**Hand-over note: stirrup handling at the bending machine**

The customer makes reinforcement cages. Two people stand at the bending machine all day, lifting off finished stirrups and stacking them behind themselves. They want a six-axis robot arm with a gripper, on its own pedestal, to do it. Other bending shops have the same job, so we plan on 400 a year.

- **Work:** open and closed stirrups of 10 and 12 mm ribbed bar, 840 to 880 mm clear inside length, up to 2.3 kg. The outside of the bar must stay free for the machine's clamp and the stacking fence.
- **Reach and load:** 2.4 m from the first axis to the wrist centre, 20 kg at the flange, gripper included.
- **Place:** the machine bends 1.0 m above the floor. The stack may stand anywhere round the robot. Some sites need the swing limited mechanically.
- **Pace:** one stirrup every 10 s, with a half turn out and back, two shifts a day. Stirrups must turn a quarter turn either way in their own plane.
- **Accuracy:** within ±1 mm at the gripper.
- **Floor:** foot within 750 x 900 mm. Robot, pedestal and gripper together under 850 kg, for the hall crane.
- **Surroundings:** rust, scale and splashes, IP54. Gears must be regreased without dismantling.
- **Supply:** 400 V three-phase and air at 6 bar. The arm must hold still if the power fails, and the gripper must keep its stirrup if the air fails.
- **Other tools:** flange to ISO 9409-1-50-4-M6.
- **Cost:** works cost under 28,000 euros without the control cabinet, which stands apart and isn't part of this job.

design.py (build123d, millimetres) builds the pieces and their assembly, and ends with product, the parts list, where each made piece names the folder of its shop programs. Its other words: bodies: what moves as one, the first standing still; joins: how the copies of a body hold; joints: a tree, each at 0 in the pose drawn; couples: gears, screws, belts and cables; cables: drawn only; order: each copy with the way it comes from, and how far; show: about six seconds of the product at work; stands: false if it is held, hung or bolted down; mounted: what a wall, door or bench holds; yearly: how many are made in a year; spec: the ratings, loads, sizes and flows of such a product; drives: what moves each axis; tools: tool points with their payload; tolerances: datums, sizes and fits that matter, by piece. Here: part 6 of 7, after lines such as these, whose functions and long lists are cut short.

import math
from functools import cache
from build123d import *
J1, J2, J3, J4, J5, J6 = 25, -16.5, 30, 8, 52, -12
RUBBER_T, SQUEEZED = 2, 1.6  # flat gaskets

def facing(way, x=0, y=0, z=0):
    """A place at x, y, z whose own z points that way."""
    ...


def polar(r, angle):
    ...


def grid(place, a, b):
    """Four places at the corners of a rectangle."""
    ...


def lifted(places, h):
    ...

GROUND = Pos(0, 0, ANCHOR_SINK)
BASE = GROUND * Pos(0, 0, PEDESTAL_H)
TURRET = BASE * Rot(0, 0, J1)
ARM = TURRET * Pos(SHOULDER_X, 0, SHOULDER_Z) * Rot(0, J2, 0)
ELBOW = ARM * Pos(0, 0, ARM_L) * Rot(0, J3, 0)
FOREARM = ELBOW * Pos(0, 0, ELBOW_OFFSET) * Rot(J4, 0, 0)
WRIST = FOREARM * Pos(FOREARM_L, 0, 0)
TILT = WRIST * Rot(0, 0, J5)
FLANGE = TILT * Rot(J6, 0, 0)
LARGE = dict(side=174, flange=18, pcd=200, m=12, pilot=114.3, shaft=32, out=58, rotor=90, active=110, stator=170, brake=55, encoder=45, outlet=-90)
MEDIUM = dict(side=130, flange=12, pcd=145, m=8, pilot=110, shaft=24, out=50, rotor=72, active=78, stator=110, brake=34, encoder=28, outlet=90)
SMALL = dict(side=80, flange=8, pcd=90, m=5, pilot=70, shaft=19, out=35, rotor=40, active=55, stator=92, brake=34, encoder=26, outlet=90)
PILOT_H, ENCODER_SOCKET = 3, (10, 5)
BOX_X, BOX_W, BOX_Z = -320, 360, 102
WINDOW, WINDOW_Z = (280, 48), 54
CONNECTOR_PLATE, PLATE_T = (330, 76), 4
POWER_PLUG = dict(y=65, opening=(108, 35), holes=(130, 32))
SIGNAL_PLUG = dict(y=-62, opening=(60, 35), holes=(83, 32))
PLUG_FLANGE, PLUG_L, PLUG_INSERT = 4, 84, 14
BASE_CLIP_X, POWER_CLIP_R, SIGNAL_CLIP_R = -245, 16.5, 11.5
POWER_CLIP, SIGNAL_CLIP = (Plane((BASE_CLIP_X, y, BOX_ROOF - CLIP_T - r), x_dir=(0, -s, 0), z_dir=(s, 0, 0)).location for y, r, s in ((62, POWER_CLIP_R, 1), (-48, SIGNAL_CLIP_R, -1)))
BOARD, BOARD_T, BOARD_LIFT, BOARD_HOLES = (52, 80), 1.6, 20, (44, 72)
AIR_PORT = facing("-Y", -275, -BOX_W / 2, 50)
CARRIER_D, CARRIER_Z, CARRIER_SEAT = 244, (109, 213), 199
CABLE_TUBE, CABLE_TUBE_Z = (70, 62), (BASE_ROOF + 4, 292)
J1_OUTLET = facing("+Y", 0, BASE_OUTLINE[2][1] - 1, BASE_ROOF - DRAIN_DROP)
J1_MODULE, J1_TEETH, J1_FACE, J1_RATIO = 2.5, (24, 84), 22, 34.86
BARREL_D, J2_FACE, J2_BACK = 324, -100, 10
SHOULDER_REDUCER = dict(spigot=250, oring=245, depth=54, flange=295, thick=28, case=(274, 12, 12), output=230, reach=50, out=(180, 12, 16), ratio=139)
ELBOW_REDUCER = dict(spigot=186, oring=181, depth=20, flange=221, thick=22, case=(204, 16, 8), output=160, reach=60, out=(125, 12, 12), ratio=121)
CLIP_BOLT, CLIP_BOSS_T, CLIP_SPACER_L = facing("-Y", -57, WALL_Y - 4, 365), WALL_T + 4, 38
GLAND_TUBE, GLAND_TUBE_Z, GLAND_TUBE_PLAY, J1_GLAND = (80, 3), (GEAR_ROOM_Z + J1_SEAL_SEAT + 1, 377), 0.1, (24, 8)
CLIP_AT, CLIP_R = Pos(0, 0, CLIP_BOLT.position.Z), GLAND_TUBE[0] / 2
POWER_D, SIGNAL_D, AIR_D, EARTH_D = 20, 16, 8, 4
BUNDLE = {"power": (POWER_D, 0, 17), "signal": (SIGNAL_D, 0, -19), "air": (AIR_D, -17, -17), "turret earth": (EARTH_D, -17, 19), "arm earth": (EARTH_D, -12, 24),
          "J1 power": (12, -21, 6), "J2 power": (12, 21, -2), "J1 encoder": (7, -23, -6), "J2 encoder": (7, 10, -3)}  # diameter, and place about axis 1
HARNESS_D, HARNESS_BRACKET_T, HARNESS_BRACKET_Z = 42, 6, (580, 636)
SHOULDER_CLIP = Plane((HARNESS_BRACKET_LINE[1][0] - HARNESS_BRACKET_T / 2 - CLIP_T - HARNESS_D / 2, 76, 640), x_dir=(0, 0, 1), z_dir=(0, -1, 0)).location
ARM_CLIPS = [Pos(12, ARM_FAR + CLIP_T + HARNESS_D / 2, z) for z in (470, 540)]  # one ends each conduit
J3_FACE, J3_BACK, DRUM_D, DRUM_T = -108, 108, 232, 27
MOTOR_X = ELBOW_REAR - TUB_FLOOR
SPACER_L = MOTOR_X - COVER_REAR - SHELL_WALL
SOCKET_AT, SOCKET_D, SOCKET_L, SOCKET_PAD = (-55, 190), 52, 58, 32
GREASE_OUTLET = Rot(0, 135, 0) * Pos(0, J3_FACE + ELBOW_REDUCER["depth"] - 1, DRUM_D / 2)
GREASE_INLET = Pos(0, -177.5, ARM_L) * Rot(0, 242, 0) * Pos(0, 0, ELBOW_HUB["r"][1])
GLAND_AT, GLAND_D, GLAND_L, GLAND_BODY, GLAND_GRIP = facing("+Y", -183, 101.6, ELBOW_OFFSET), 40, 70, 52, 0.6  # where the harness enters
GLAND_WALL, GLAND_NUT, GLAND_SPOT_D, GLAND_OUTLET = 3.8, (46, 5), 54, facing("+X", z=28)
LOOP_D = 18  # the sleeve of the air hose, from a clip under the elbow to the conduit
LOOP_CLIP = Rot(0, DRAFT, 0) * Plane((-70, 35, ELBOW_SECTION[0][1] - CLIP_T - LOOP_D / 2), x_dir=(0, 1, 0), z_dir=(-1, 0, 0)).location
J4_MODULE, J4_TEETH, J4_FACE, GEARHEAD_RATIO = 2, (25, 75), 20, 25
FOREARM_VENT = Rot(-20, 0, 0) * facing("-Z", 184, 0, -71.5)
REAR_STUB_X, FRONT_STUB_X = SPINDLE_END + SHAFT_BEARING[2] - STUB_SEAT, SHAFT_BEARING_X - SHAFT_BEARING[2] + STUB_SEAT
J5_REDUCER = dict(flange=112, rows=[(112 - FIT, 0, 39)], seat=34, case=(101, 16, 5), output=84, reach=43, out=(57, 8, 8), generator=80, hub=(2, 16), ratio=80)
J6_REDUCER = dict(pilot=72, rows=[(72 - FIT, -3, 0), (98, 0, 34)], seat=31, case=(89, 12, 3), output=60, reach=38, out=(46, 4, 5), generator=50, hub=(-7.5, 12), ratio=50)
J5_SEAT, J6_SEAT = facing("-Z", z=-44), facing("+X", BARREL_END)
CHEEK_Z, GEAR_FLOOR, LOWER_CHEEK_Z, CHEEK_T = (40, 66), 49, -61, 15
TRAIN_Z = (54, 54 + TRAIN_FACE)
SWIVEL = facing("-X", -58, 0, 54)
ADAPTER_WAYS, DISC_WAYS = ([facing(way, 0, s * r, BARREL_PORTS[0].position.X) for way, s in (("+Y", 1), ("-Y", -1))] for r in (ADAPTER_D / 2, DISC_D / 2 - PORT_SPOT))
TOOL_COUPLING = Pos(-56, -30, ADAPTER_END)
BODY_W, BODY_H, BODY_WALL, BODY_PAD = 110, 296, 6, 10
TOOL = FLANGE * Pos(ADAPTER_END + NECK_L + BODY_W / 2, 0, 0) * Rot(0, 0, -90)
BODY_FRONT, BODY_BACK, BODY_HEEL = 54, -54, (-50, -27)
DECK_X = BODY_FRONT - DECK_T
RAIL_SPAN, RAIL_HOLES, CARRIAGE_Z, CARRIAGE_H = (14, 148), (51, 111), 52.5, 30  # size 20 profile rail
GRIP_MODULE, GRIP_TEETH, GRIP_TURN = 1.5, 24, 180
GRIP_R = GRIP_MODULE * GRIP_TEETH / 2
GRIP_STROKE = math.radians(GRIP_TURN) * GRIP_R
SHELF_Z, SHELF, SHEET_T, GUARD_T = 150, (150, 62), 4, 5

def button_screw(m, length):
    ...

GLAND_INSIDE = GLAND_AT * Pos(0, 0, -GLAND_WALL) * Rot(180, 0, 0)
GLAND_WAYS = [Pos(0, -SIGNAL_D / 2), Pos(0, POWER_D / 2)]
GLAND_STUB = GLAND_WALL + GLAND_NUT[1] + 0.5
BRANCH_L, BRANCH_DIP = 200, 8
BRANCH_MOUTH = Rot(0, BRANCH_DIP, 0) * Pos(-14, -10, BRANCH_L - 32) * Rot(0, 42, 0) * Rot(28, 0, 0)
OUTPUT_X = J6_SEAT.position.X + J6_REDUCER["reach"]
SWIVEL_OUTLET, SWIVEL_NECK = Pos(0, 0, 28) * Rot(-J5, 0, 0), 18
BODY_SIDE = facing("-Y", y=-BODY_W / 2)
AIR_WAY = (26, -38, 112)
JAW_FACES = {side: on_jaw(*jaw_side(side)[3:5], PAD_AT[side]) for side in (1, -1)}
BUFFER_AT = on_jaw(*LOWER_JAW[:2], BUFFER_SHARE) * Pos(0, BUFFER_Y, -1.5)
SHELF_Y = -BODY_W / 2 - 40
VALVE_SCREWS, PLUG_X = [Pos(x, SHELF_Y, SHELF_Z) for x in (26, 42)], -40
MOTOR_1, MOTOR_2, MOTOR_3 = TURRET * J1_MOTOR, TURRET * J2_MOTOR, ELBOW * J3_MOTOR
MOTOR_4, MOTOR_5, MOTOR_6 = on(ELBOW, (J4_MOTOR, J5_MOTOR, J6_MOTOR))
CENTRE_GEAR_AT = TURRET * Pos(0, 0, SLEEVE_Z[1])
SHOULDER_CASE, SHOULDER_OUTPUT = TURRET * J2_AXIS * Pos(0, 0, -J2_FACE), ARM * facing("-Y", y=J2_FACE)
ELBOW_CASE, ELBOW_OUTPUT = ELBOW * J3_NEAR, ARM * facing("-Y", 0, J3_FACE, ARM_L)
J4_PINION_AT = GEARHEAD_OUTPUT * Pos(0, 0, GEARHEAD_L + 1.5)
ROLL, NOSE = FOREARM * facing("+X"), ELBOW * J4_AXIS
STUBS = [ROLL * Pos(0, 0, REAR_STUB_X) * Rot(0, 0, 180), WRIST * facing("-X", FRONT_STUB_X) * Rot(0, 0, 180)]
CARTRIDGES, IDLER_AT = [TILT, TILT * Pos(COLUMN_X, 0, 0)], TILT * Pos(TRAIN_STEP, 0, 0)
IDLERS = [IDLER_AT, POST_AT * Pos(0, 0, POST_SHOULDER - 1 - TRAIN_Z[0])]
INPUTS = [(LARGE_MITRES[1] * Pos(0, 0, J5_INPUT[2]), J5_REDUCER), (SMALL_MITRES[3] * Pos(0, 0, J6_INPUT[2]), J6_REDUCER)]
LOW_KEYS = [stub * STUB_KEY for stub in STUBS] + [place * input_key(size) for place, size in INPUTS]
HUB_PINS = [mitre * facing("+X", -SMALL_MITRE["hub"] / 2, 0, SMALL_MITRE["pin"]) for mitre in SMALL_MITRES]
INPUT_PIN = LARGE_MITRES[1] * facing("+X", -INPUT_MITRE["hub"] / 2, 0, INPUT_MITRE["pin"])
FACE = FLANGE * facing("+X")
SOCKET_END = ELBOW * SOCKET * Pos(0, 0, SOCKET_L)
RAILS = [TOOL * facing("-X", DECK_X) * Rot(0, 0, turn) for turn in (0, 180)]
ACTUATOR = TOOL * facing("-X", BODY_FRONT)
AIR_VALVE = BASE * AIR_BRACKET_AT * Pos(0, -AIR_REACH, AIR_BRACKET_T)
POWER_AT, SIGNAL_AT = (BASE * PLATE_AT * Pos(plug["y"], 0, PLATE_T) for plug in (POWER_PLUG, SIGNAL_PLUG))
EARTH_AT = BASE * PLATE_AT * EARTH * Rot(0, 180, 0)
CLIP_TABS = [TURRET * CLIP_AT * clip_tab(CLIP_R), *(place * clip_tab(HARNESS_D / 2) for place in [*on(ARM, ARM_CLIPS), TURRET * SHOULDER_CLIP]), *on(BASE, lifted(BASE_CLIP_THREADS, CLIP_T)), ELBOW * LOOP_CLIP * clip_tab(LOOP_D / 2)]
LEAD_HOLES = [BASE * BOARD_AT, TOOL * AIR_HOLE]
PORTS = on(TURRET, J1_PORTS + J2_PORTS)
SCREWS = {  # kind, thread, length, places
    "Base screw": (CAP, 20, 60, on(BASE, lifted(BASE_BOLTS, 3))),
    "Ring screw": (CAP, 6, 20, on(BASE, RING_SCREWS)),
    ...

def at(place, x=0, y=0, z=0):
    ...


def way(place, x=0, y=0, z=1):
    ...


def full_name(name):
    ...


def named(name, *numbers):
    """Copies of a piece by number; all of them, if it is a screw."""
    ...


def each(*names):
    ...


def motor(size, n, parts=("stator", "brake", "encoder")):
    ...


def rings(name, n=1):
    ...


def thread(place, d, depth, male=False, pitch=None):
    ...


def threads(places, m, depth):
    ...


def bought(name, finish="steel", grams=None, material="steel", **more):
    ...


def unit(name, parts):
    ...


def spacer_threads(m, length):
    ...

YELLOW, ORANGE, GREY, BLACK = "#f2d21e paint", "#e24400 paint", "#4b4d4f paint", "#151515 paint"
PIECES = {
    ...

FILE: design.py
    **{piece: bought(f"rubber-lined P-clip {2 * r:g} x 20, DIN 3016", "zinc steel", grams) for piece, r, grams in [
        ("Harness clip", CLIP_R, 65), ("Power clip", POWER_CLIP_R, 30), ("Signal clip", SIGNAL_CLIP_R, 25), ("Loop clip", LOOP_D / 2, 20)]},
    **{piece: bought(f"ribbed conduit clamp {HARNESS_D} x 20 with strain relief insert", "zinc steel", 45) for piece in ("Shoulder clip", "Arm clip")},
    "J1 cable gland": bought("split multi-cable gland 74 with inserts for nine cables, with strain relief, IP54", "black rubber", material="rubber NBR"),
    "Harness gland": bought("split conduit fitting M40 x 1.5 for size 42, with side outlet, seals and strain relief", "#2a2c2e aluminium", 190, "aluminium", threads=[thread(Location(), GLAND_D, GLAND_STUB, True, 1.5)]),
    "Gland nut": bought("gland lock nut M40 x 1.5", "nickel", material="brass", threads=[thread(Pos(0, 0, GLAND_NUT[1]), GLAND_D, GLAND_NUT[1], pitch=1.5)]),
    "Clip spacer": bought(f"hexagon spacer M8 x {CLIP_SPACER_L}, tapped through", "zinc steel", threads=[thread(Pos(0, 0, CLIP_SPACER_L), 8, CLIP_SPACER_L)]),
    "Earth terminal": bought("toothed ring terminal M6 for 6 mm2", "tin", material="copper"),
    "Earth nut": {"bought": "ISO7040 M6", "finish": "zinc steel"},
    "Cable sleeve": bought("cable sleeve 62 x 58", "black rubber", material="rubber NBR"),
    "Tube bush": bought("edge grommet 25 x 21", "black rubber", material="rubber NBR"),
    "Air tube grommet": bought("cable grommet 14 x 8", "black rubber", material="rubber NBR"),
    "Conduit clip": bought("hose clip 52", "stainless steel", material="stainless steel 304"),
    "Neck band": bought("worm-drive hose clip 78 with hose eye", "stainless steel", 30, "stainless steel 304", flexible=True),
    "Jaw buffer": bought("rubber buffer 16 x 20 with M8 stud and thread lock", "#2b2420 rubber", 15, threads=[thread(Location(), 8, 10, True)]),
    "Blind grommet": bought("blind grommet 50", "black rubber", material="rubber NBR"),
    "Port grommet": bought("blind grommet 14", "black rubber", material="rubber NBR"),
    "Floor anchor": bought("floor anchor M20 with cap screw", "blackened steel"),
    "Base washer": {"bought": "ISO7089 M20", "finish": "blackened steel"},
    "Turret dowel": {"bought": "ISO2338 10x24"},
    "Base dowel": {"bought": "ISO2338 12x28"},
    "Output dowel": {"bought": "ISO2338 8x24"},
    "Wrist dowel": {"bought": "ISO2338 8x24"},
    "Column dowel": {"bought": "ISO2338 6x16"},
    "Neck dowel": {"bought": "ISO2338 6x16"},
    "Motor plate dowel": {"bought": "ISO2338 8x20"},
    "Idler pin": {"bought": "ISO2338 10x22"},
    "Flange dowel": {"bought": "ISO2338 6x16"},
    "Board spacer": bought("hexagon spacer M3 x 20", "brass", material="brass", threads=spacer_threads(3, BOARD_LIFT)),
    "Cover spacer": bought(f"hexagon spacer M6 x {SPACER_L}", "zinc steel", threads=spacer_threads(6, SPACER_L)),
    "Power connector": bought("coded rectangular connector 24B with hood, IP65: 9 contacts of 40 A and 16 of 16 A at 690 V, 12 of 10 A, and earth", "#2a2c2e aluminium", 620, "aluminium"),
    "Signal connector": bought("coded rectangular connector 10B with hood, IP65: 42 contacts of 10 A at 250 V, and screen", "#2a2c2e aluminium", 380, "aluminium"),
    "Backup battery": bought("battery box with three alkaline cells, 4.5 V, and lead", "black plastic", 105, "ABS"),
    **unit("hand slide valve with filter, 10 bar", {"Air valve": ("aluminium", 280, {"threads": [thread(Location(), 20, 16, True, 1.5)]}), "Air valve sleeve": ("#35599c plastic", 20)}),
    "Hose coupling": bought("quick hose coupling M20 x 1.5", "chrome", 120, threads=[thread(Location(), 20, 16, pitch=1.5)]),
    "Conduit branch": bought("conduit Y-branch with support sleeve, size 48", "#151515 plastic", 260, "PA6"),
    **unit("conduit swivel elbow, size 48, turning freely on a steel M16 stud", {"Conduit swivel stud": ("blackened steel", 130, {"threads": [thread(Location(), 16, 11, True)]}), "Conduit swivel": ("#1a1a1a plastic", 110)}),
    "Guide rail": bought("profile rail size 20 x 134", grams=290),
    "Guide carriage": bought("ball carriage for profile rail size 20", grams=300, threads=threads(grid(Pos(CARRIAGE_Z, 0, CARRIAGE_H), 36, 32), 5, 8)),
    "Grip valve": bought("5/2 solenoid valve 24 V 2 W with pressure-holding checks", "#2b2826 aluminium", 180, "aluminium", threads=threads(lifted(VALVE_SCREWS, -SHEET_T), 5, 12)),
    "Part sensor": bought("laser diffuse part sensor 24 V, range 600, with plug", "black plastic", 45, "PBT-GF30"),
    "Sensor plug": bought("sensor distributor 24 V for three sensors, with keyed plug", "black plastic", 110, "PBT-GF30", threads=[thread(facing("-Z"), 5, 12)]),
    "Tool coupling": bought("keyed bulkhead coupling M16 for one air tube and six wires, with plug", "black plastic", 30, "PA6", threads=[thread(Location(), 16, 14, True)]),
    **{full_name(name): {"bought": f"{standard} M{m}x{length}", "finish": YELLOW if name == "Clip bolt" else "zinc steel" if make is button_screw or name in ("Turret screw", "Disc screw", "Neck screw") else "blackened steel"} for name, ((make, standard), m, length, _) in SCREWS.items()},
}

BODIES = {
    "base": ["Pedestal-1"],
    "turret": each("Turret", "Turntable", "J1 reducer case", "J1 oil seal", "Turntable O-ring", "Turret O-ring", "J2 case O-ring", "Clip spacer", "Harness clip", "Gland tube", "J1 cable gland", "Harness bracket", "Shoulder clip", "J2 reducer case", "Turntable screw", "Turret screw", "J1 index screw", "Dog screw", "Harness bracket screw", "Clip bolt", "Large motor screw", "J2 case screw")
    + named("J1 stop dog", 1, 2) + named("Clip screw", 1, 4) + named("Earth terminal", 2) + named("Earth bond screw", 1) + named("Grease plug", 1, 2, 3, 4) + named("Turret dowel", 1, 2) + named("Large motor O-ring", 1, 2) + motor("Large", 1) + motor("Large", 2),
    "J1 centre gear": each("J1 centre gear", "J1 reducer input", "Centre gear screw"),
    "J1 rotor": ["Large motor rotor-1", "J1 pinion-1", *named("Hub set screw", 1)],
    "J2 rotor": ["Large motor rotor-2", "J2 reducer input-1", *named("J2 draw screw", 1)],
    "lower arm": each("Lower arm", "J2 reducer output", "J3 reducer output", "Shoulder cover", "Elbow cover", "Shoulder grease plug", "Grease nipple", "J2 output screw", "J3 output screw", "Cover screw") + named("Arm clip", 1, 2) + named("Clip screw", 2, 3)
    + named("Earth terminal", 5) + named("Earth bond screw", 4) + named("Output dowel", 1, 2) + named("Blind grommet", 1, 2, 3) + named("Hub O-ring", 1, 2) + named("Hub seal cap", 1, 2),
    "elbow": each("Elbow housing", "J3 reducer case", "J3 case O-ring", "J3 motor O-ring", "J3 oil seal", "Elbow grease plug", "Motor plate", "Loop clip", "Harness gland", "Gland nut", "Idler post", "Idler washer", "Idler screw", "Rear cover", "Rear cover gasket", "Conduit socket", "Guide tube", "Tube bush", "Tube seal", "Conduit branch", "J4 gearhead case", "J4 front bearing outer ring", "J4 rear bearing outer ring", "J4 oil seal", "J3 case screw", "J3 motor screw", "Gearhead screw", "J4 motor screw", "Small motor screw", "Motor plate screw", "Rear cover screw", "Socket set screw")
    + named("Clip screw", 7) + named("Earth terminal", 3) + named("Earth bond screw", 2) + named("Grease nipple", 2) + named("Idler bearing inner ring", 2) + named("Motor plate dowel", 1, 2) + named("Cover spacer", 1, 2, 3, 4) + motor("J3", 1) + motor("Small", 1) + motor("Small", 2) + motor("Small", 3),
    "J3 rotor": ["J3 motor rotor-1", "J3 drive shaft-1", "J3 reducer input-1", *named("Hub set screw", 2)],
    "J4 rotor": ["Small motor rotor-1", "J4 gearhead input-1"],
    "J4 pinion": ["J4 gearhead output-1", "J4 pinion-1", *named("Hub set screw", 3)],
    "forearm": each("Forearm", "Forearm vent", "J4 spindle", "J4 gear", "Spindle nut", "J4 front bearing inner ring", "J4 rear bearing inner ring", "Wrist housing", "Wrist dowel", "Bearing plate", "Input bearing outer ring", "J5 circular spline", "J5 support bearing outer ring", "J5 V-ring", "Forearm screw", "Wrist screw", "Wrist grease plug", "J5 case screw") + named("Spindle key", 1, 2) + named("Stub bearing outer ring", 1, 2, 3, 4),
    "J5 rotor": ["Small motor rotor-2", "J5 pinion-1", *named("Hub set screw", 4)],
    "J5 idler": ["J5 idler gear-1", "Idler bearing outer ring-2"],
    "J5 shaft": each("J5 drive tube", "J5 gear", "J5 mitre gear", "Large mitre set screw", "Stub shim", "Needle bearing") + named("Hub set screw", 5) + named("Low key", 1, 2) + named("J5 stub shaft", 1, 2) + named("Stub bearing inner ring", 1, 2, 3, 4) + named("Guide bearing", 1, 2),
    "J5 input": each("J5 input shaft", "J5 wave generator", "J5 input mitre gear", "Input pin", "Input bearing inner ring", "Pilot bearing inner ring", "Generator circlip") + named("Low key", 3),
    "wrist": each("Tilting body", "Lower cheek", "Gear cap", "J5 flexspline", "Pilot bearing outer ring", "J5 support bearing inner ring", "Idler pin", "Idler spacer", "Idler bearing inner ring", "J6 circular spline", "Conduit swivel stud", "J5 output screw", "Column screw", "Gear cap screw", "Small grease plug", "J6 case screw")
    + named("Column dowel", 1, 2) + named("Input bearing outer ring", 2) + named("Bearing cartridge", 1, 2) + named("Cartridge bearing outer ring", 1, 2, 3, 4),
    "conduit swivel": each("Conduit swivel", "Conduit clip"),
    "J6 rotor": ["Small motor rotor-3", "J6 coupling-1", "J6 drive shaft-1", "J6 mitre gear-1", "Circlip-1", "Hub pin-1"] + named("Hub set screw", 6) + named("Thrust washer", 1, 2),
    "J6 first shaft": ["J6 gear shaft-1", "J6 mitre gear-2", "Hub pin-2", "Mitre shim-1"] + named("Cartridge bearing inner ring", 1, 2),
    "J6 idler": ["J6 idler gear-1", "Idler bearing outer ring-1"],
    "J6 second shaft": ["J6 gear shaft-2", "J6 mitre gear-3", "Hub pin-3", "Mitre shim-2"] + named("Cartridge bearing inner ring", 3, 4),
    "J6 input": ["J6 input shaft-1", "J6 wave generator-1", "J6 mitre gear-4", "Hub pin-4", "Low key-4", "Generator circlip-2", "Input bearing inner ring-2", "Pilot bearing inner ring-2"],
    "tool": each("Tool flange", "Tool flange O-ring", "J6 flexspline", "Flange dowel", "Guard disc", "Tool adapter", "Tool coupling", "Tool neck", "Neck band", "Gripper body", "Gripper deck", "Gripper block", "Rod plug", "Rod", "Rod tip", "Grip actuator case", "Valve bracket", "Sensor guard", "Grip valve", "Sensor plug", "Part sensor", "Flange screw", "Disc screw", "Adapter screw", "Neck screw", "Sensor screw", "Deck screw", "Block screw", "Rail screw", "Bracket screw", "Valve screw")
    + named("Pilot bearing outer ring", 2) + named("Neck dowel", 1, 2) + named("Guide rail", 1, 2) + named("Lead grommet", 2) + named("Port grommet", 1, 2) + named("Adapter port plug", 1, 2),
    "grip pinion": ["Grip actuator shaft-1", "Grip pinion-1", *named("Small set screw", 1)],
    "upper jaw": ["Upper jaw-1", "Guide carriage-1", "Rack-1", "Upper pad-1", "Jaw tip-1"] + named("Tip screw", 1, 2) + named("Jaw screw", 1, 2, 3, 4) + named("Rack screw", 1, 2),
    "lower jaw": ["Lower jaw-1", "Guide carriage-2", "Rack-2", "Jaw buffer-1", "Lower pad-1", "Jaw tip-2"] + named("Tip screw", 3, 4) + named("Jaw screw", 5, 6, 7, 8) + named("Rack screw", 3, 4),
}

JOINS = [
    ["Cable tube-1", "Base-1", "press"], ["Conduit clip-1", "Conduit swivel-1", "clamp"], ["Neck band-1", "Tool neck-1", "clamp"],
    # Seals, caps, grommets and spring pins are sold oversize, and the grommets have a lip behind the wall; they are drawn plain, as fitted
    ["J1 oil seal-1", "Turret-1", "press"], ["J3 oil seal-1", "Elbow housing-1", "press"], ["J1 cable gland-1", "Gland tube-1", "press"], ["Floor drain-1", "Floor plate-1", "press"], ["J4 oil seal-1", "Elbow housing-1", "press"], ["Tube bush-1", "Guide tube-1", "press"], ["Tube seal-1", "Motor plate-1", "press"], ["Air tube grommet-1", "Base-1", "press"],
    *([sleeve, "Cable tube-1", "press"] for sleeve in named("Cable sleeve", 1, 2)),
    *([f"Lead grommet-{n}", wall, "press"] for n, wall in enumerate(each("Base", "Valve bracket"), 1)),
    *([f"Hub pin-{n}", hub, "press"] for n, hub in enumerate(named("J6 mitre gear", 1, 2, 3, 4), 1)), ["Input pin-1", "J5 input mitre gear-1", "press"],
    *([plug, "Lower arm-1", "press"] for plug in named("Blind grommet", 1, 2, 3) + named("Hub seal cap", 1, 2)),
    *([plug, "Guard disc-1", "press"] for plug in named("Port grommet", 1, 2)),
    *([dowel, host, "press"] for name, host in [("Base", "Pedestal-1"), ("Turret", "Turntable-1"), ("Motor plate", "Elbow housing-1"), ("Column", "Tilting body-1"), ("Neck", "Tool neck-1")] for dowel in named(f"{name} dowel", 1, 2)),
    ["Output dowel-1", "J2 reducer output-1", "press"], ["Output dowel-2", "J3 reducer output-1", "press"], ["Wrist dowel-1", "Wrist housing-1", "press"], ["Flange dowel-1", "Tool adapter-1", "press"],
    ["J4 front bearing outer ring-1", "Elbow housing-1", "press"], ["J4 rear bearing outer ring-1", "Elbow housing-1", "press"], ["J4 front bearing inner ring-1", "J4 spindle-1", "press"], ["J4 rear bearing inner ring-1", "J4 spindle-1", "press"],
    *([f"Stub bearing outer ring-{n}", "J4 spindle-1", "press"] for n in (1, 2)),
    *([f"Stub bearing inner ring-{n}", f"J5 stub shaft-{(n + 1) // 2}", "press"] for n in (1, 2, 3, 4)),
    ["Needle bearing-1", "J5 stub shaft-2", "press"],
    *([f"{name} bearing inner ring-{n}", f"J{n + 4} input shaft-1", "press"] for name in ("Input", "Pilot") for n in (1, 2)),
    ["J5 V-ring-1", "Wrist housing-1", "press"], ["J5 support bearing outer ring-1", "Wrist housing-1", "press"], ["J5 support bearing inner ring-1", "Bearing cartridge-1", "press"],
    *([f"Bearing cartridge-{n}", "Tilting body-1", "press"] for n in (1, 2)),
    *([f"Cartridge bearing inner ring-{n}", f"J6 gear shaft-{(n + 1) // 2}", "press"] for n in (1, 2, 3, 4)),
    ["Idler pin-1", "Tilting body-1", "press"], ["Idler bearing outer ring-1", "J6 idler gear-1", "press"], ["Idler bearing outer ring-2", "J5 idler gear-1", "press"],
    ["Idler bearing inner ring-1", "Idler pin-1", "press"],  # only as tight as the pin's m6 makes it
    # Set in retaining compound; the small bearings of the wrist are tight on their shafts only, so that they keep their clearance
    ["Gland tube-1", "Turret-1", "glue"], ["Guide tube-1", "Conduit socket-1", "glue"], ["Rod-1", "Rod plug-1", "glue"], ["Rod tip-1", "Rod-1", "glue"], *([piece, "J5 drive tube-1", "glue"] for piece in ["J5 stub shaft-1", *named("Guide bearing", 1, 2)]),
    *([f"Stub bearing outer ring-{n}", "Wrist housing-1", "glue"] for n in (3, 4)),
    *([f"Cartridge bearing outer ring-{n}", f"Bearing cartridge-{(n + 1) // 2}", "glue"] for n in (1, 2, 3, 4)),
    ["Bearing plate-1", "Wrist housing-1", "glue"], ["Input bearing outer ring-1", "Bearing plate-1", "glue"], ["Input bearing outer ring-2", "Tilting body-1", "glue"], *([f"Pilot bearing outer ring-{n}", f"J{n + 4} flexspline-1", "glue"] for n in (1, 2)),
    ["Upper pad-1", "Upper jaw-1", "glue"], ["Lower pad-1", "Lower jaw-1", "glue"], ["Rear cover gasket-1", "Motor plate-1", "glue"],
]


def hinge(name, base, moves, place, span=None, pose=0):
    return {"name": name, "type": "hinge", "on": base, "moves": moves, "at": at(place), "axis": way(place), **({"range": [span[0] - pose, span[1] - pose]} if span else {})}


# The ranges are the bare arm's, and the controller keeps them; the grip's stops are inside its actuator. With this tool on,
# the controller holds J5 to 100 degrees for the guard disc, and J6 to 180 for the tool's lead
JOINTS = [
    hinge("J1", "base", "turret", BASE * Pos(0, 0, CARRIER_Z[1]), (-180, 180), J1),
    hinge("J2", "turret", "lower arm", ARM * facing("+Y", y=J2_FACE), (-90, 135), J2),
    hinge("J3", "lower arm", "elbow", ELBOW * facing("+Y", y=J3_FACE), (-280, 155), J3),
    hinge("J4", "elbow", "forearm", NOSE, (-200, 200), J4),
    hinge("J5", "forearm", "wrist", WRIST, (-140, 140), J5),
    hinge("J6", "wrist", "tool", FACE * Pos(0, 0, OUTPUT_X), (-450, 450), J6),
    {**hinge("conduit swivel", "wrist", "conduit swivel", TILT * SWIVEL * Pos(0, 0, SWIVEL_NECK)), "slack": True},
    hinge("grip", "tool", "grip pinion", TOOL * facing("+X", BODY_FRONT), (0, GRIP_TURN)),
    *({"name": jaw, "type": "slide", "on": "tool", "moves": jaw, "at": at(TOOL, DECK_X - 10, 0, s * CARRIAGE_Z), "axis": way(TOOL, z=s), "range": [0, GRIP_STROKE]} for jaw, s in (("upper jaw", 1), ("lower jaw", -1))),
    *(hinge(body, base, body, place) for body, base, place in [
        ("J1 centre gear", "turret", CENTRE_GEAR_AT), ("J1 rotor", "turret", MOTOR_1), ("J2 rotor", "turret", MOTOR_2), ("J3 rotor", "elbow", MOTOR_3),
        ("J4 pinion", "elbow", J4_PINION_AT), ("J4 rotor", "elbow", MOTOR_4),
        ("J5 input", "forearm", WRIST * J5_SEAT), ("J5 shaft", "forearm", ROLL), ("J5 idler", "elbow", IDLERS[1] * Pos(0, 0, TRAIN_Z[1])), ("J5 rotor", "elbow", MOTOR_5),
        ("J6 input", "wrist", TILT * J6_SEAT), ("J6 second shaft", "wrist", CARTRIDGES[1] * Pos(0, 0, GEAR_FLOOR)), ("J6 idler", "wrist", IDLER_AT * Pos(0, 0, TRAIN_Z[1])), ("J6 first shaft", "wrist", TILT * Pos(0, 0, GEAR_FLOOR)),
        ("J6 rotor", "forearm", WRIST * facing("+X", FRONT_STUB_X))]),  # its motor stands in the elbow, on the same axis; its shaft runs in the J5 shaft
]


def couple(follows, drive, ratio, follower, driver, **more):
    return {"follows": follows, "drive": drive, "ratio": ratio, "between": [follower, driver], **more}


# The wrist is a differential: the J5 motor also turns with J4, and the J6 motor with J4 and J5, which the controller makes up for.
# Each couple gives its own axis alone
COUPLES = [
    couple("J1 centre gear", "J1", J1_RATIO, "J1 reducer input-1", "J1 reducer carrier-1", unit=True),
    couple("J1 rotor", "J1 centre gear", J1_TEETH[1] / J1_TEETH[0], "J1 pinion-1", "J1 centre gear-1"),
    couple("J2 rotor", "J2", -SHOULDER_REDUCER["ratio"], "J2 reducer input-1", "J2 reducer output-1", unit=True),
    couple("J3 rotor", "J3", ELBOW_REDUCER["ratio"], "J3 reducer input-1", "J3 reducer output-1", unit=True),
    couple("J4 pinion", "J4", -J4_TEETH[1] / J4_TEETH[0], "J4 pinion-1", "J4 gear-1"),
    couple("J4 rotor", "J4 pinion", GEARHEAD_RATIO, "J4 gearhead input-1", "J4 gearhead output-1", unit=True),
    couple("J5 input", "J5", J5_REDUCER["ratio"], "J5 wave generator-1", "J5 flexspline-1", unit=True),
    couple("J5 shaft", "J5 input", 1, "J5 mitre gear-1", "J5 input mitre gear-1"),
    couple("J5 idler", "J5 shaft", -1, "J5 idler gear-1", "J5 gear-1"),
    couple("J5 rotor", "J5 idler", -1, "J5 pinion-1", "J5 idler gear-1"),
    couple("J6 input", "J6", -J6_REDUCER["ratio"], "J6 wave generator-1", "J6 flexspline-1", unit=True),
    couple("J6 second shaft", "J6 input", -1, "J6 mitre gear-3", "J6 mitre gear-4"),
    couple("J6 idler", "J6 second shaft", -1, "J6 idler gear-1", "J6 gear shaft-2"),
    couple("J6 first shaft", "J6 idler", -1, "J6 gear shaft-1", "J6 idler gear-1"),
    couple("J6 rotor", "J6 first shaft", 1, "J6 mitre gear-1", "J6 mitre gear-2"),
    couple("upper jaw", "grip", math.radians(GRIP_R), "Rack-1", "Grip pinion-1"),
    couple("lower jaw", "grip", math.radians(GRIP_R), "Rack-2", "Grip pinion-1"),
]


def drive(joint, size, n, rated, peak, speed, **more):
    return {"joint": joint, "by": motor(size, n, ("stator", "rotor")), "rated": rated, "peak": peak, "speed": speed, "brake": True, **more}


# Each rating is the lesser of what the reducer bears and what the motor gives through it. Motor x ratio x efficiency, N m:
# J1 22 x 122 x 0.8, J2 22 x 139 x 0.85, J3 12 x 121 x 0.83, J4 2.4 x 75 x 0.85, J5 2.4 x 80 x 0.7, J6 2.4 x 50 x 0.65.
# The J5 reducer bears 117 N m on average and 213 at a start or stop; its life is reckoned at 83 N m and 2000 rpm
DRIVES = [
    drive("J1", "Large", 1, 1960, 4900, 175), drive("J2", "Large", 2, 2600, 7000, 175), drive("J3", "J3", 1, 1200, 3000, 180),
    drive("J4", "Small", 1, 150, 300, 350), drive("J5", "Small", 2, 99, 213, 360, **{"with": "J4"}),
    drive("J6", "Small", 3, 33, 73, 600, **{"with": "J4"}),  # and with J5
    {"joint": "grip", "by": ["Grip actuator case-1", "Grip actuator shaft-1"], "rated": 11, "peak": 11, "speed": 360},
]


def put(what, place=BASE, travel=60, toward=(0, 0, 1)):
    return {"put": [what] if isinstance(what, str) else what, "from": way(place, *toward), "travel": travel}


def screw_in(name, *numbers):
    """Screws that all point the same way."""
    _, m, length, places = SCREWS[name]
    return put(named(name, *numbers), places[numbers[0] - 1 if numbers else 0], length + 1)


def one_by_one(name):
    return [screw_in(name, n + 1) for n in range(len(SCREWS[name][3]))]


def sideways(name, centre, *numbers, clear=10):
    """Screws under an overhang: each comes in toward the axis, then down its hole."""
    _, _, length, places = SCREWS[name]
    steps = []
    for n in numbers:
        along, out = Vector(way(places[n - 1])), places[n - 1].position - centre.position
        steps.append({"put": named(name, n), "path": [[round(v, 3) for v in move] for move in (along * (length + clear), (out - along * out.dot(along)).normalized() * 120)]})
    return steps


def group(name, steps, place, travel, toward=(0, 0, 1)):
    return [{"group": name, "steps": [{"put": steps[0]}, *steps[1:]]}, put("@" + name, place, travel, toward)]


def moves(what, place, *path):
    return {"put": [what], "path": [[round(a - b, 3) for a, b in zip(at(place, *step), at(place))] for step in path]}


BACK = (0, 0, -1)
WHOLE = ("stator", "rotor", "brake", "encoder")


def cartridge(n):
    """Built aside, then pressed home by three pins through the holes in its gear."""
    place = CARTRIDGES[n - 1]
    return group(f"cartridge {n}", [
        [f"J6 gear shaft-{n}"], put(rings("Cartridge bearing", 2 * n), place, 45, BACK), put(f"Bearing cartridge-{n}", place, 45, BACK), put(rings("Cartridge bearing", 2 * n - 1), place, 20, BACK),
        put(f"Mitre shim-{n}", place, 15, BACK), put(f"J6 mitre gear-{n + 1}", place, 15, BACK), put(f"Hub pin-{n + 1}", HUB_PINS[n], 25)], place, 70)


def wrist_reducer(n, mitre, pin, pin_at, *steps):
    """The strain wave unit of axis n with its input shaft; the wave generator comes loose, and is fixed on the shaft first."""
    place = INPUTS[n - 5][0]
    return group(f"J{n} reducer", [
        [f"J{n} input shaft-1"], put(rings("Input bearing", n - 4), place, 25, BACK), *steps, put(mitre, place, 15, BACK), put(pin, pin_at, 30), put(f"Low key-{n - 2}", LOW_KEYS[n - 3], 8),
        put(f"J{n} wave generator-1", place, 50), put(f"Generator circlip-{n - 4}", place, 30), put(each(f"J{n} circular spline", f"J{n} flexspline"), place, 55), put(rings("Pilot bearing", n - 4), place, 10)], place, 70)


# Pressed on the bench, where an anvil backs them: the dowels into the outputs of the main reducers, and the cartridges and the J6 idler into the tilting body
ORDER = [
    {"put": ["Pedestal-1"]}, put(named("Floor anchor", 1, 2, 3, 4), travel=50),
    put(named("Base dowel", 1, 2), travel=20), *group("base", [
        ["Base-1"], put(each("Power clip", "Signal clip", "J1 drain elbow") + named("Earth terminal", 4), BASE, 90, BACK), screw_in("Clip screw", 5, 6), screw_in("Earth bond screw", 3), put("J1 grease outlet-1", BASE * J1_OUTLET, 25),
        put("J1 stop pin-1", travel=110), screw_in("Stop pin set screw"),
        put("Floor gasket-1", BASE, 15, BACK), put("Floor plate-1", BASE, 15, BACK), screw_in("Floor plate screw"), put("Floor drain-1", BASE, 8, BACK)], BASE, 60),
    put(named("Base washer", 1, 2, 3, 4), travel=10), screw_in("Base screw"), put("Connector plate gasket-1", POWER_AT, 10),
    *group("connectors", [["Connector plate-1"], put(["Power connector-1", "Signal connector-1"], POWER_AT, 20), screw_in("Connector screw"),
                          screw_in("Earth screw"), put("Earth terminal-1", EARTH_AT, 20), put("Earth nut-1", EARTH_AT, 20)], POWER_AT, 30), screw_in("Connector plate screw"),
    put("Air tube grommet-1", BASE * AIR_PORT, 8), put("Lead grommet-1", travel=14), put(named("Board spacer", 1, 2, 3, 4), travel=10), put("Encoder backup board-1", travel=20), screw_in("Board screw"), put("Backup battery-1"), screw_in("Battery screw"), put("Battery hood-1", travel=80), screw_in("Hood screw"),
    *group("air valve", [["Air bracket-1"], put(["Air valve-1", "Air valve sleeve-1"], travel=20), put("Hose coupling-1", BASE, 20, BACK)], BASE, 120), screw_in("Air bracket screw"),
    *group("cable tube", [["Cable tube-1"], put("Cable sleeve-1", travel=35), put("Cable sleeve-2", BASE, 35, BACK)], BASE, 60), put("Carrier O-ring-1", travel=10), put("J1 ring-1", travel=200), screw_in("Ring screw"),
    put(each("J1 reducer carrier", "J1 reducer case", "J1 reducer input"), travel=200), screw_in("Carrier screw"),
    put("J1 centre gear-1", travel=80), screw_in("Centre gear screw"), put("Turntable O-ring-1", travel=20), *group("turntable", [["Turntable-1"], screw_in("J1 index screw"), put(named("J1 stop dog", 1, 2), BASE, 10, BACK), screw_in("Dog screw")], BASE, 100), screw_in("Turntable screw"), put(named("Turret dowel", 1, 2), travel=20),
    put("Turret O-ring-1", travel=10), *group("turret", [
        ["Turret-1"], screw_in("Clip bolt"), put("Clip spacer-1", TURRET * CLIP_BOLT, 15, BACK), put("Harness clip-1", TURRET * CLIP_BOLT, 10, BACK), screw_in("Clip screw", 1),
        put("Gland tube-1", BASE, 160, BACK), put("J1 oil seal-1", BASE, 60, BACK)], BASE, 100), screw_in("Turret screw"), put("J1 cable gland-1", travel=26), put(named("Grease plug", 1, 2), travel=12), put(named("Grease plug", 3, 4), PORTS[2], 12),
    put("Earth terminal-2", travel=10), screw_in("Earth bond screw", 1),
    put("Large motor O-ring-1", travel=10), *group("J1 motor", [motor("Large", 1, WHOLE), put("J1 pinion-1", MOTOR_1), screw_in("Hub set screw", 1)], MOTOR_1, 100, BACK), screw_in("Large motor screw", 1, 2, 3, 4),
    put("Harness bracket-1", MOTOR_2, 10, BACK), screw_in("Harness bracket screw"), put("Shoulder clip-1", CLIP_TABS[3], 10), screw_in("Clip screw", 4),
    *group("J2 reducer", [each("J2 reducer case", "J2 reducer output", "J2 reducer input"), put("Output dowel-1", SHOULDER_CASE, 15), put("J2 case O-ring-1", SHOULDER_CASE, 50, BACK)], SHOULDER_CASE, 120), screw_in("J2 case screw"),
    put("Large motor O-ring-2", MOTOR_2, 10, BACK), put(motor("Large", 2, WHOLE), MOTOR_2, 80, BACK), screw_in("Large motor screw", 5, 6, 7, 8), screw_in("J2 draw screw"),
    *group("lower arm", [["Lower arm-1"], put(named("Hub O-ring", 1, 2), SHOULDER_CASE, 10, BACK), screw_in("Shoulder grease plug")], SHOULDER_CASE, 80),
    screw_in("J2 output screw"), put("Grease nipple-1", ARM * GREASE_INLET, 15), put(named("Blind grommet", 1, 2, 3), SHOULDER_CASE, 12, BACK), put([*named("Arm clip", 1, 2), "Earth terminal-5"], SHOULDER_CASE, 10, BACK), screw_in("Clip screw", 2, 3), screw_in("Earth bond screw", 4),
    *group("elbow", [["Elbow housing-1"], put("J3 oil seal-1", ELBOW_CASE, 40), *group("J3 reducer", [each("J3 reducer case", "J3 reducer output", "J3 reducer input"), put("Output dowel-2", ELBOW_CASE, 15), put("J3 case O-ring-1", ELBOW_CASE, 20, BACK)], ELBOW_CASE, 40),
                     screw_in("J3 case screw"), put("Grease nipple-2", ELBOW * GREASE_OUTLET, 15), screw_in("Elbow grease plug"), put("Loop clip-1", CLIP_TABS[6], 10), screw_in("Clip screw", 7),
                     put(rings("J4 front bearing"), NOSE, 60), put("J4 oil seal-1", NOSE, 35),
                     put(named("Motor plate dowel", 1, 2), NOSE, 15, BACK), put("Conduit socket-1", NOSE, 25)], ELBOW_CASE, 80, BACK), screw_in("J3 output screw"),
    put("J3 motor O-ring-1", MOTOR_3, 10, BACK), *group("J3 motor", [motor("J3", 1, WHOLE), put("J3 drive shaft-1", MOTOR_3), screw_in("Hub set screw", 2)], MOTOR_3, 220, BACK), screw_in("J3 motor screw"),
    *group("forearm", [
        ["J4 spindle-1"], put(rings("Stub bearing", 1), ROLL, 15, BACK), put("J5 stub shaft-1", ROLL, 230), put(rings("Stub bearing", 2), ROLL, 70),
        put("Low key-1", LOW_KEYS[0], 8), put("J5 gear-1", ROLL, 30, BACK), screw_in("Hub set screw", 5),
        *group("J5 tube", [["J5 drive tube-1"], put("Guide bearing-1", ROLL, 260, BACK), put("Guide bearing-2", ROLL, 260)], ROLL, 70),
        put("Forearm-1", ROLL, 820), screw_in("Forearm screw"), put("Forearm vent-1", FOREARM * FOREARM_VENT, 10)], ROLL, 280),
    put(rings("J4 rear bearing"), ROLL, 140, BACK), moves("Spindle key-1", ROLL, (8, 0, 0), (0, 0, -120)), moves("Spindle key-2", ROLL, (-8, 0, 0), (0, 0, -120)), put("J4 gear-1", ROLL, 120, BACK), put("Spindle nut-1", ROLL, 100, BACK),

    *group("wrist motors", [
        ["Motor plate-1"], put("Tube seal-1", NOSE, 15, BACK), put("Harness gland-1", ELBOW * GLAND_AT, 12), put("Gland nut-1", ELBOW * GLAND_INSIDE, 10), put("Rear cover gasket-1", NOSE, 10, BACK), put("Earth terminal-3", NOSE, 10, BACK), screw_in("Earth bond screw", 2),
        put(motor("Small", 1, WHOLE), NOSE, 100, BACK), put(motor("Small", 2, WHOLE), NOSE, 100, BACK), put(motor("Small", 3, WHOLE), NOSE, 100, BACK), screw_in("J4 motor screw"), screw_in("Small motor screw"),
        put("J6 coupling-1", NOSE, 40), screw_in("Hub set screw", 6),
        put(each("J4 gearhead case", "J4 gearhead input", "J4 gearhead output"), NOSE, 40), screw_in("Gearhead screw"),
        put("J4 pinion-1", NOSE, 45), screw_in("Hub set screw", 3), put("J5 pinion-1", NOSE, 130), screw_in("Hub set screw", 4),
        put("Idler post-1", NOSE, 80), *group("J5 idler", [["J5 idler gear-1"], put(rings("Idler bearing", 2), NOSE, 12)], NOSE, 20), put("Idler washer-1", NOSE, 10), screw_in("Idler screw")], NOSE, 130, BACK), screw_in("Motor plate screw"),
    *group("wrist", [
        ["Wrist housing-1"], put(rings("J5 support bearing"), WRIST, 12), put("Wrist dowel-1", ROLL, 15, BACK),
        *group("front stub", [["J5 stub shaft-2"], put(rings("Stub bearing", 3), STUBS[1], 40, BACK), put(rings("Stub bearing", 4), STUBS[1], 40), put("Needle bearing-1", STUBS[1], 15, BACK),
                              put("Stub shim-1", STUBS[1], 25, BACK), put("Low key-2", LOW_KEYS[1], 8)], STUBS[1], 170),
        moves("J5 mitre gear-1", WRIST, (24, 0, 0), (0, 0, -100)), screw_in("Large mitre set screw"),
        *group("J6 shaft", [["J6 drive shaft-1"], put("Circlip-1", ROLL, 210), put("Thrust washer-1", ROLL, 210)], ROLL, 210, BACK),
        moves("Thrust washer-2", WRIST, (14, 0, 0), (0, 0, -90)), moves("J6 mitre gear-1", WRIST, (14, 0, 0), (0, 0, -90)), put("Hub pin-1", HUB_PINS[0], 75),
        *wrist_reducer(5, "J5 input mitre gear-1", "Input pin-1", INPUT_PIN, put("Bearing plate-1", WRIST, 30)), screw_in("J5 case screw"), *one_by_one("Wrist grease plug"),
        put("J5 V-ring-1", WRIST, 10), *group("tilting body", [
            ["Tilting body-1"], put(named("Column dowel", 1, 2), TILT, 12, BACK), put("Idler pin-1", TILT, 30), put("Idler spacer-1", TILT, 20), *cartridge(1), *cartridge(2),
            *group("J6 idler", [["J6 idler gear-1"], put(rings("Idler bearing"), TILT, 12)], TILT, 20)], TILT, 130),
        put("Gear cap-1", TILT, 10), screw_in("Gear cap screw"), *one_by_one("Small grease plug"),
        put("Lower cheek-1", TILT, 35, BACK), screw_in("J5 output screw"), screw_in("Column screw"),
        *wrist_reducer(6, "J6 mitre gear-4", "Hub pin-4", HUB_PINS[3]), screw_in("J6 case screw"),
        put("Tool flange O-ring-1", FACE, 10), put("Tool flange-1", FACE, 10), screw_in("Flange screw"), put(each("Conduit swivel stud", "Conduit swivel"), TILT * SWIVEL, 15), put("Conduit clip-1", TILT * SWIVEL * SWIVEL_OUTLET, 12)], ROLL, 1060), *sideways("Wrist screw", WRIST, 1, 2, 3, clear=30), screw_in("Wrist screw", 4, 5, 6),
    put("Guide tube-1", NOSE, 240, BACK), put("Tube bush-1", NOSE, 12, BACK), put("Conduit branch-1", NOSE, 40), screw_in("Socket set screw"), put(named("Cover spacer", 1, 2, 3, 4), NOSE, 15, BACK), put("Rear cover-1", NOSE, 120, BACK), screw_in("Rear cover screw"),
    put(named("Hub seal cap", 1, 2), SHOULDER_CASE, 12), put(["Shoulder cover-1", "Elbow cover-1"], SHOULDER_CASE, 20), screw_in("Cover screw"),
    *group("adapter", [["Tool adapter-1"], put("Flange dowel-1", FACE, 12, BACK), *one_by_one("Adapter port plug"), put("Guard disc-1", FACE, 50, BACK), screw_in("Disc screw"), *(put(f"Port grommet-{n}", FACE * place, 8) for n, place in enumerate(DISC_WAYS, 1)), put("Tool coupling-1", FACE, 20)], FACE, 110), screw_in("Adapter screw"),
    *group("neck", [["Tool neck-1"], put("Neck dowel-1", FACE, 12, BACK), put("Neck dowel-2", FACE, 12)], FACE, 40), *sideways("Neck screw", FACE, 1, 2, 3, 4), {"put": ["Neck band-1"], "in_place": "wound"},
    put("Gripper body-1", FACE, 20), put(named("Neck screw", 5, 6, 7, 8), FACE, BODY_W + 15), put("Part sensor-1", FACE, 10), screw_in("Sensor screw"),
    *group("gripper", [
        ["Gripper deck-1"], put(["Grip actuator case-1", "Grip actuator shaft-1"], ACTUATOR, 45, BACK), screw_in("Block screw", 5, 6, 7, 8),
        put("Gripper block-1", ACTUATOR, 110, BACK), screw_in("Block screw", 1, 2, 3, 4), put("Rod plug-1", ACTUATOR, 30, BACK), put("Rod-1", ACTUATOR, 35, BACK), put("Rod tip-1", ACTUATOR, 15, BACK),
        put(named("Guide rail", 1, 2), ACTUATOR, 30), screw_in("Rail screw"), put("Guide carriage-1", RAILS[0], 135, (1, 0, 0)), put("Guide carriage-2", RAILS[1], 135, (1, 0, 0)),
        put(["Upper jaw-1", "Lower jaw-1"], ACTUATOR, 120), screw_in("Jaw screw"), put("Grip pinion-1", ACTUATOR, 80), screw_in("Small set screw"), put(named("Rack", 1, 2), ACTUATOR, 20), screw_in("Rack screw"), put("Jaw buffer-1", TOOL * BUFFER_AT, 12),
        put("Upper pad-1", TOOL * JAW_FACES[1], 5), put("Lower pad-1", TOOL * JAW_FACES[-1], 5),
        put(named("Jaw tip", 1, 2), FACE, 5), screw_in("Tip screw")], ACTUATOR, 100, BACK), screw_in("Deck screw", 1, 2), screw_in("Deck screw", 3, 4),
    *group("valve", [["Valve bracket-1"], put("Lead grommet-2", LEAD_HOLES[1], 14), put("Sensor plug-1", TOOL, 10), screw_in("Bracket screw", 3), put("Grip valve-1", TOOL, 10, BACK), put("Sensor guard-1", TOOL, 40, (0, -1, 0)), screw_in("Valve screw")], TOOL * BODY_SIDE, 20), screw_in("Bracket screw", 1, 2),
]


def cable(d, *route, finish="black rubber"):
    """A route of (body, frame, points); a point is x, y, z, with the way there where it matters."""
    stops = [(body, frame, p) for body, frame, points in route for p in points]
    spots = [Vector(at(frame, *p[:3])) for _, frame, p in stops]
    through = []
    for k, (body, frame, p) in enumerate(stops):
        behind, ahead = spots[k] - spots[max(k - 1, 0)], spots[min(k + 1, len(stops) - 1)] - spots[k]
        smooth = behind * (ahead.length / behind.length) + ahead * (behind.length / ahead.length) if behind.length and ahead.length else behind + ahead
        through.append([body, at(frame, *p[:3]), way(frame, *p[3]) if len(p) > 3 else way(Location(), *smooth)])
    return {"d": d, "finish": finish, "through": through}


X, Y, UP, NOT_X, NOT_Y = (1, 0, 0), (0, 1, 0), (0, 0, 1), (-1, 0, 0), (0, -1, 0)
GREEN_YELLOW = "#8fb32a plastic"
POWER_Y, SIGNAL_Y = POWER_PLUG["y"], SIGNAL_PLUG["y"]
INSERT_X, HOOD_X = BOX_X - SQUEEZED - PLATE_T + PLUG_INSERT, BOX_X - SQUEEZED - PLATE_T - PLUG_L


def through_axis_1(name, clip, on_plug, in_clip, *points, bend=0):
    """A cable of the bundle from that place on the back of a connector, through its place in the clip behind it, up the cable tube and the gland, and on."""
    d, a, b = BUNDLE[name]
    bend, mouth = bend or 3.4 * d + 2, CABLE_TUBE_Z[0] + 6
    x, y, z = at(clip)
    gripped = [(x + dx, y + in_clip[0], z + in_clip[1], X) for dx in (-10, 10)]
    return ("base", BASE, [(INSERT_X, y + on_plug[0], WINDOW_Z + on_plug[1], X), *gripped, (a - bend, b, mouth - bend, X), (a, b, mouth, UP)]), *out_of_the_gland(name, *points)


def out_of_the_gland(name, *points):
    _, a, b = BUNDLE[name]
    return ("turret", BASE, [(a, b, GLAND_TUBE_Z[1] - J1_GLAND[0], UP), (a, b, GLAND_TUBE_Z[1] + J1_GLAND[1], UP)]), ("turret", TURRET, points)


# The conduit of J2 is 1000 from clip to clip, and needs 900 at the ends of that axis; that of J3 is 1400, and needs it all to pass round the forearm. Both keep a radius of three diameters
SHOULDER_CONDUIT = cable(HARNESS_D, ("turret", TURRET * SHOULDER_CLIP, [(0, 0, 10, BACK), (0, 0, -10, BACK)]), ("turret", TURRET, [(-20, 209, 620, (-4, 20, -1)), (-41, 320, 663, (-2, 14, 14)), (-39, 363, 776, (3, -1, 20))]),
                         ("lower arm", ARM, [(-66, 307, 348, (9, -15, 9)), (-23, 194, 358, (5, -18, -6)), (0, 79, 317, (3, -20, -3)), (11, -37, 350, (1, -15, 13))]), ("lower arm", ARM * ARM_CLIPS[0], [(0, 0, -10, UP), (0, 0, 10, UP)]))
ELBOW_CONDUIT = cable(HARNESS_D, ("lower arm", ARM * ARM_CLIPS[1], [(0, 0, -10, UP), (0, 0, 10, UP)]), ("lower arm", ARM, [(-3, -26, 707), (-41, 123, 786), (-89, 289, 817), (-144, 443, 875)]),
                      ("elbow", ELBOW, [(-99, 533, -217), (-189, 486, -81), (-200, 343, 13)]), ("elbow", ELBOW * GLAND_AT, [(0, 0, GLAND_L, BACK), (0, 0, GLAND_L - 20, BACK)]))


def inside(across, over, *conduits):
    """The way of a cable through conduits, that far from their middle."""
    route = []
    for body, spot, ahead in (stop for conduit in conduits for stop in conduit["through"]):
        side = Vector(ahead).cross(Vector(way(TURRET, *X))).normalized()
        route.append((body, Location(), [(*(Vector(spot) + side.cross(Vector(ahead)) * across + side * over), ahead)]))
    return route


def from_outlet(dy, dz, *points):
    """A lead that leaves the gland by its side."""
    x, y, z = at(GLAND_AT * GLAND_OUTLET)
    return "elbow", ELBOW, [(x + POWER_D, y + dy, z + dz, X), (x + 40, y + dy, z + dz, X), *points]


def socket(size):
    """The side of a motor's power socket, in the motor's frame."""
    return 0.33 * size["side"], 0.09 * size["side"], -size["stator"] - size["brake"] - size["encoder"] / 4


def encoder(size):
    return -0.08 * size["side"], 0.3 * size["side"] + ENCODER_SOCKET[1], -size["stator"] - size["brake"] - size["encoder"] / 2


def plugged(body, place, size, spot):
    """The end of a lead, on the side to which the motor's sockets look."""
    x, r, z = spot(size)
    return body, place, [(x, polar(r, size["outlet"])[1], z, (*polar(-1, size["outlet"]), 0))]


def from_gland(way_in, dx, dz, *points):
    """One of the leads into which a cable of the harness parts behind the gland."""
    x, y, z = at(GLAND_AT * way_in, z=-GLAND_STUB)
    return "elbow", ELBOW, [(x + dx, y, z + dz, NOT_Y), *points]


def to_terminal(body, place, *points):
    return body, place, [*points, (-22, 0, 3, X)]


def to_the_actuator(dz, *points):
    """From the grip valve through body and deck."""
    x, y, z = AIR_WAY
    return "tool", TOOL, [(x - dz, SHELF_Y + 14, 122 + dz, Y), (x, -BODY_W / 2 + 2, z + dz, Y), (DECK_X + 4, y + 8, z - 10 + dz, X), *points]


COIL_R, COIL_X, COIL_START, COIL_PITCH = 64, 127, 60, 8.4


def coil(body, sixths):
    """Three loose turns round axis 6 in the adapter: half a turn of J6 either way takes them to radius 55 or 77."""
    return body, FLANGE, [(COIL_X + COIL_PITCH * k / 6, *polar(COIL_R, COIL_START + 60 * k + 30), (0, *polar(1, COIL_START + 60 * k + 120))) for k in sixths]


POWER_WAY, SIGNAL_WAY = GLAND_WAYS
BRANCH = SOCKET_END * Rot(0, BRANCH_DIP, 0)

# Rails, all from the controller, which is left out:
#   power cable: six three-phase feeds of 400 V (J1, J2 40 A peak; J3 20 A; J4 to J6 6 A), 90 V for the six brakes (0.3 A each), earth; its stop button cuts them all
#   signal cable: 5 V 2 A and the serial lines of the six encoders; 24 V 1 A, one output and three inputs for the gripper
#   backup battery: 4.5 V, 0.2 mA, through the backup board, which keeps the encoders counting while the 5 V is off
#   air: 6 bar, through the hand valve
# J1 and J2 have a power lead (motor and brake) and an encoder lead each. The harness is one power and one signal cable for J3 to J6 and
# the gripper, and the air hose; it is made up with its plugs and its two conduits, and laid into the clips. It parts into leads inside the gland at the elbow
# The gripper's wires go on through the guide tube and the conduit to the tool coupling, the grip valve and the three sensors. Its air hose leaves
# the gland by its side and joins them at the branch; both ends of that loop are on the elbow, so J3 neither pulls nor slackens it.
# Earth goes from the power connector to terminals on its plate, the base, the turret, the lower arm and, in the power cable, the elbow.
CABLES = [
    cable(26, ("base", BASE, [(HOOD_X, SIGNAL_Y, WINDOW_Z, NOT_X)]), ("base", GROUND, [(-516, -96, 491), (-521, -144, 395), (-498, -201, 299), (-465, -251, 160), (-481, -300, 56), (-560, -346, 14), (-681, -383, 14), (-903, -420, 14), (-1148, -500, 14)])),
    cable(26, ("base", BASE, [(HOOD_X, POWER_Y, WINDOW_Z, NOT_X)]), ("base", GROUND, [(-519, 82, 480), (-499, 90, 315), (-469, 41, 198), (-562, -48, 109), (-650, -150, 62), (-800, -270, 15), (-930, -385, 15), (-1160, -474, 15)])),
    cable(16, ("base", AIR_VALVE, [(0, 0, -66, BACK)]), ("base", GROUND, [(-113, -350, 410), (-108, -352, 236), (-67, -352, 116), (-12, -352, 62)])),
    SHOULDER_CONDUIT, ELBOW_CONDUIT,
    cable(POWER_D, *through_axis_1("power", POWER_CLIP, (0, -4), (0, -6.5), (-27, -22, 588)), *inside(8, 0, SHOULDER_CONDUIT, ELBOW_CONDUIT), ("elbow", ELBOW * GLAND_AT * POWER_WAY, [(0, 0, -GLAND_STUB, BACK)])),
    cable(SIGNAL_D, *through_axis_1("signal", SIGNAL_CLIP, (0, -3), (0, -3.5), (-46, -28, 548)), *inside(-10, 0, SHOULDER_CONDUIT, ELBOW_CONDUIT), ("elbow", ELBOW * GLAND_AT * SIGNAL_WAY, [(0, 0, -GLAND_STUB, BACK)])),
    cable(AIR_D, ("base", AIR_VALVE, [(0, 52, 92, Y), (-27, 92, 84), (-130, 100, 21), (-159, 104, -25), (-163, 145, -58, Y), (-163, 190, -58, Y), (-100, 242, -50), (20, 300, -48)]), ("base", BASE, [(-45, -17, 62, X), (-17, -17, 90, UP)]),
          *out_of_the_gland("air", (-51, -2, 545), (-48, 5, 614)), *inside(-3, -13, SHOULDER_CONDUIT, ELBOW_CONDUIT)[:-1], from_outlet(-4, -5, (-95, 146, -36), (-129, 109, -83)), ("elbow", ELBOW * LOOP_CLIP, [(0, 0, 10, BACK)])),
    cable(LOOP_D, ("elbow", ELBOW * LOOP_CLIP, [(0, 0, 10, BACK), (0, 0, -10, BACK)]), ("elbow", ELBOW, [(9, 24, -98), (121, -61, -217), (282, -67, -144), (345, -90, -50), (348, -98, 72)]), ("elbow", SOCKET_END * BRANCH_MOUTH, [(0, 0, 48, BACK)])),
    cable(12, *through_axis_1("J1 power", POWER_CLIP, (-15, 10), (-6.1, 8.5), (-65, 14, 457), (-129, 36, 499), (-148, 79, 517)), plugged("turret", MOTOR_1, LARGE, socket)),
    cable(12, *through_axis_1("J2 power", POWER_CLIP, (15, 10), (6.1, 8.5), (92, 104, 451), (183, 241, 475), bend=70), plugged("turret", MOTOR_2, LARGE, socket)),
    cable(7, *through_axis_1("J1 encoder", SIGNAL_CLIP, (-6, 11), (-3.6, 7.2), (-75, 2, 451), (-109, 8, 484)), plugged("turret", MOTOR_1, LARGE, encoder)),
    cable(7, *through_axis_1("J2 encoder", SIGNAL_CLIP, (6, 11), (3.6, 7.2), (28, 15, 434), (60, 83, 450), (112, 206, 452), bend=56), plugged("turret", MOTOR_2, LARGE, encoder)),
    cable(8, from_outlet(5, 0, (-65, 197, 62), (-4, 255, 68)), plugged("elbow", MOTOR_3, MEDIUM, socket)),
    cable(5, from_outlet(-2, 6, (-82, 178, 71), (-44, 226, 83)), plugged("elbow", MOTOR_3, MEDIUM, encoder)),
    cable(6, from_gland(POWER_WAY, 3, -5, (-205, 54, 52), (-262, 50, 64), (-288, 26, 79), (-287, -10, 84)), plugged("elbow", MOTOR_4, SMALL, socket)),
    cable(6, from_gland(POWER_WAY, -5, 4, (-198, 74, 55), (-268, 75, 72)), plugged("elbow", MOTOR_5, SMALL, socket)),
    cable(6, from_gland(POWER_WAY, -5, -4, (-200, 68, 34), (-266, 61, 18)), plugged("elbow", MOTOR_6, SMALL, socket)),
    cable(5, from_gland(SIGNAL_WAY, 4, 3, (-176, 70, 53), (-193, 78, 86), (-225, 88, 150), (-255, 49, 181), (-289, 10, 157)), plugged("elbow", MOTOR_4, SMALL, encoder)),
    cable(5, from_gland(SIGNAL_WAY, -4, 3, (-204, 72, 33), (-244, 86, 57), (-280, 88, 118)), plugged("elbow", MOTOR_5, SMALL, encoder)),
    cable(5, from_gland(SIGNAL_WAY, -4, -3, (-194, 75, 23), (-268, 70, 37)), plugged("elbow", MOTOR_6, SMALL, encoder)),
    cable(6, from_gland(SIGNAL_WAY, 3, -4, (-169, 58, 37), (-178, 64, 84), (-190, 88, 116), (-200, 70, 174), (-204, 20, 186), (-200, -26, 190), (MOTOR_X - 14, *SOCKET_AT, X)), ("elbow", SOCKET_END, [(0, 0, 0, UP)]), ("elbow", BRANCH, [(0, 0, 60, UP), (0, 0, BRANCH_L - 6, UP)])),
    # The corrugated conduit is 880 long between ends 720 apart, and gives a tenth more: with its elbow turning on the stud, J5 needs 850 at its limit with this tool, J4 790
    cable(48, ("elbow", BRANCH, [(0, 0, BRANCH_L, UP)]), ("elbow", ELBOW, [(434, -124, 138), (513, -226, 119), (533, -246, 116), (745, -259, 95), (763, -247, 93)]), ("forearm", ELBOW, [(873, -128, 87)]), ("conduit swivel", TILT * SWIVEL * SWIVEL_OUTLET, [(0, 0, 40, BACK)])),
    cable(8, ("wrist", TILT, [(-71, 23.5, 54, Y), (-44, 70, 52), (26, 76, 40), (88, 66, 22), (118, 52, 40)]), coil("wrist", range(9)), coil("tool", range(9, 19)), ("tool", FACE * TOOL_COUPLING, [(0, 0, -14, UP)])),
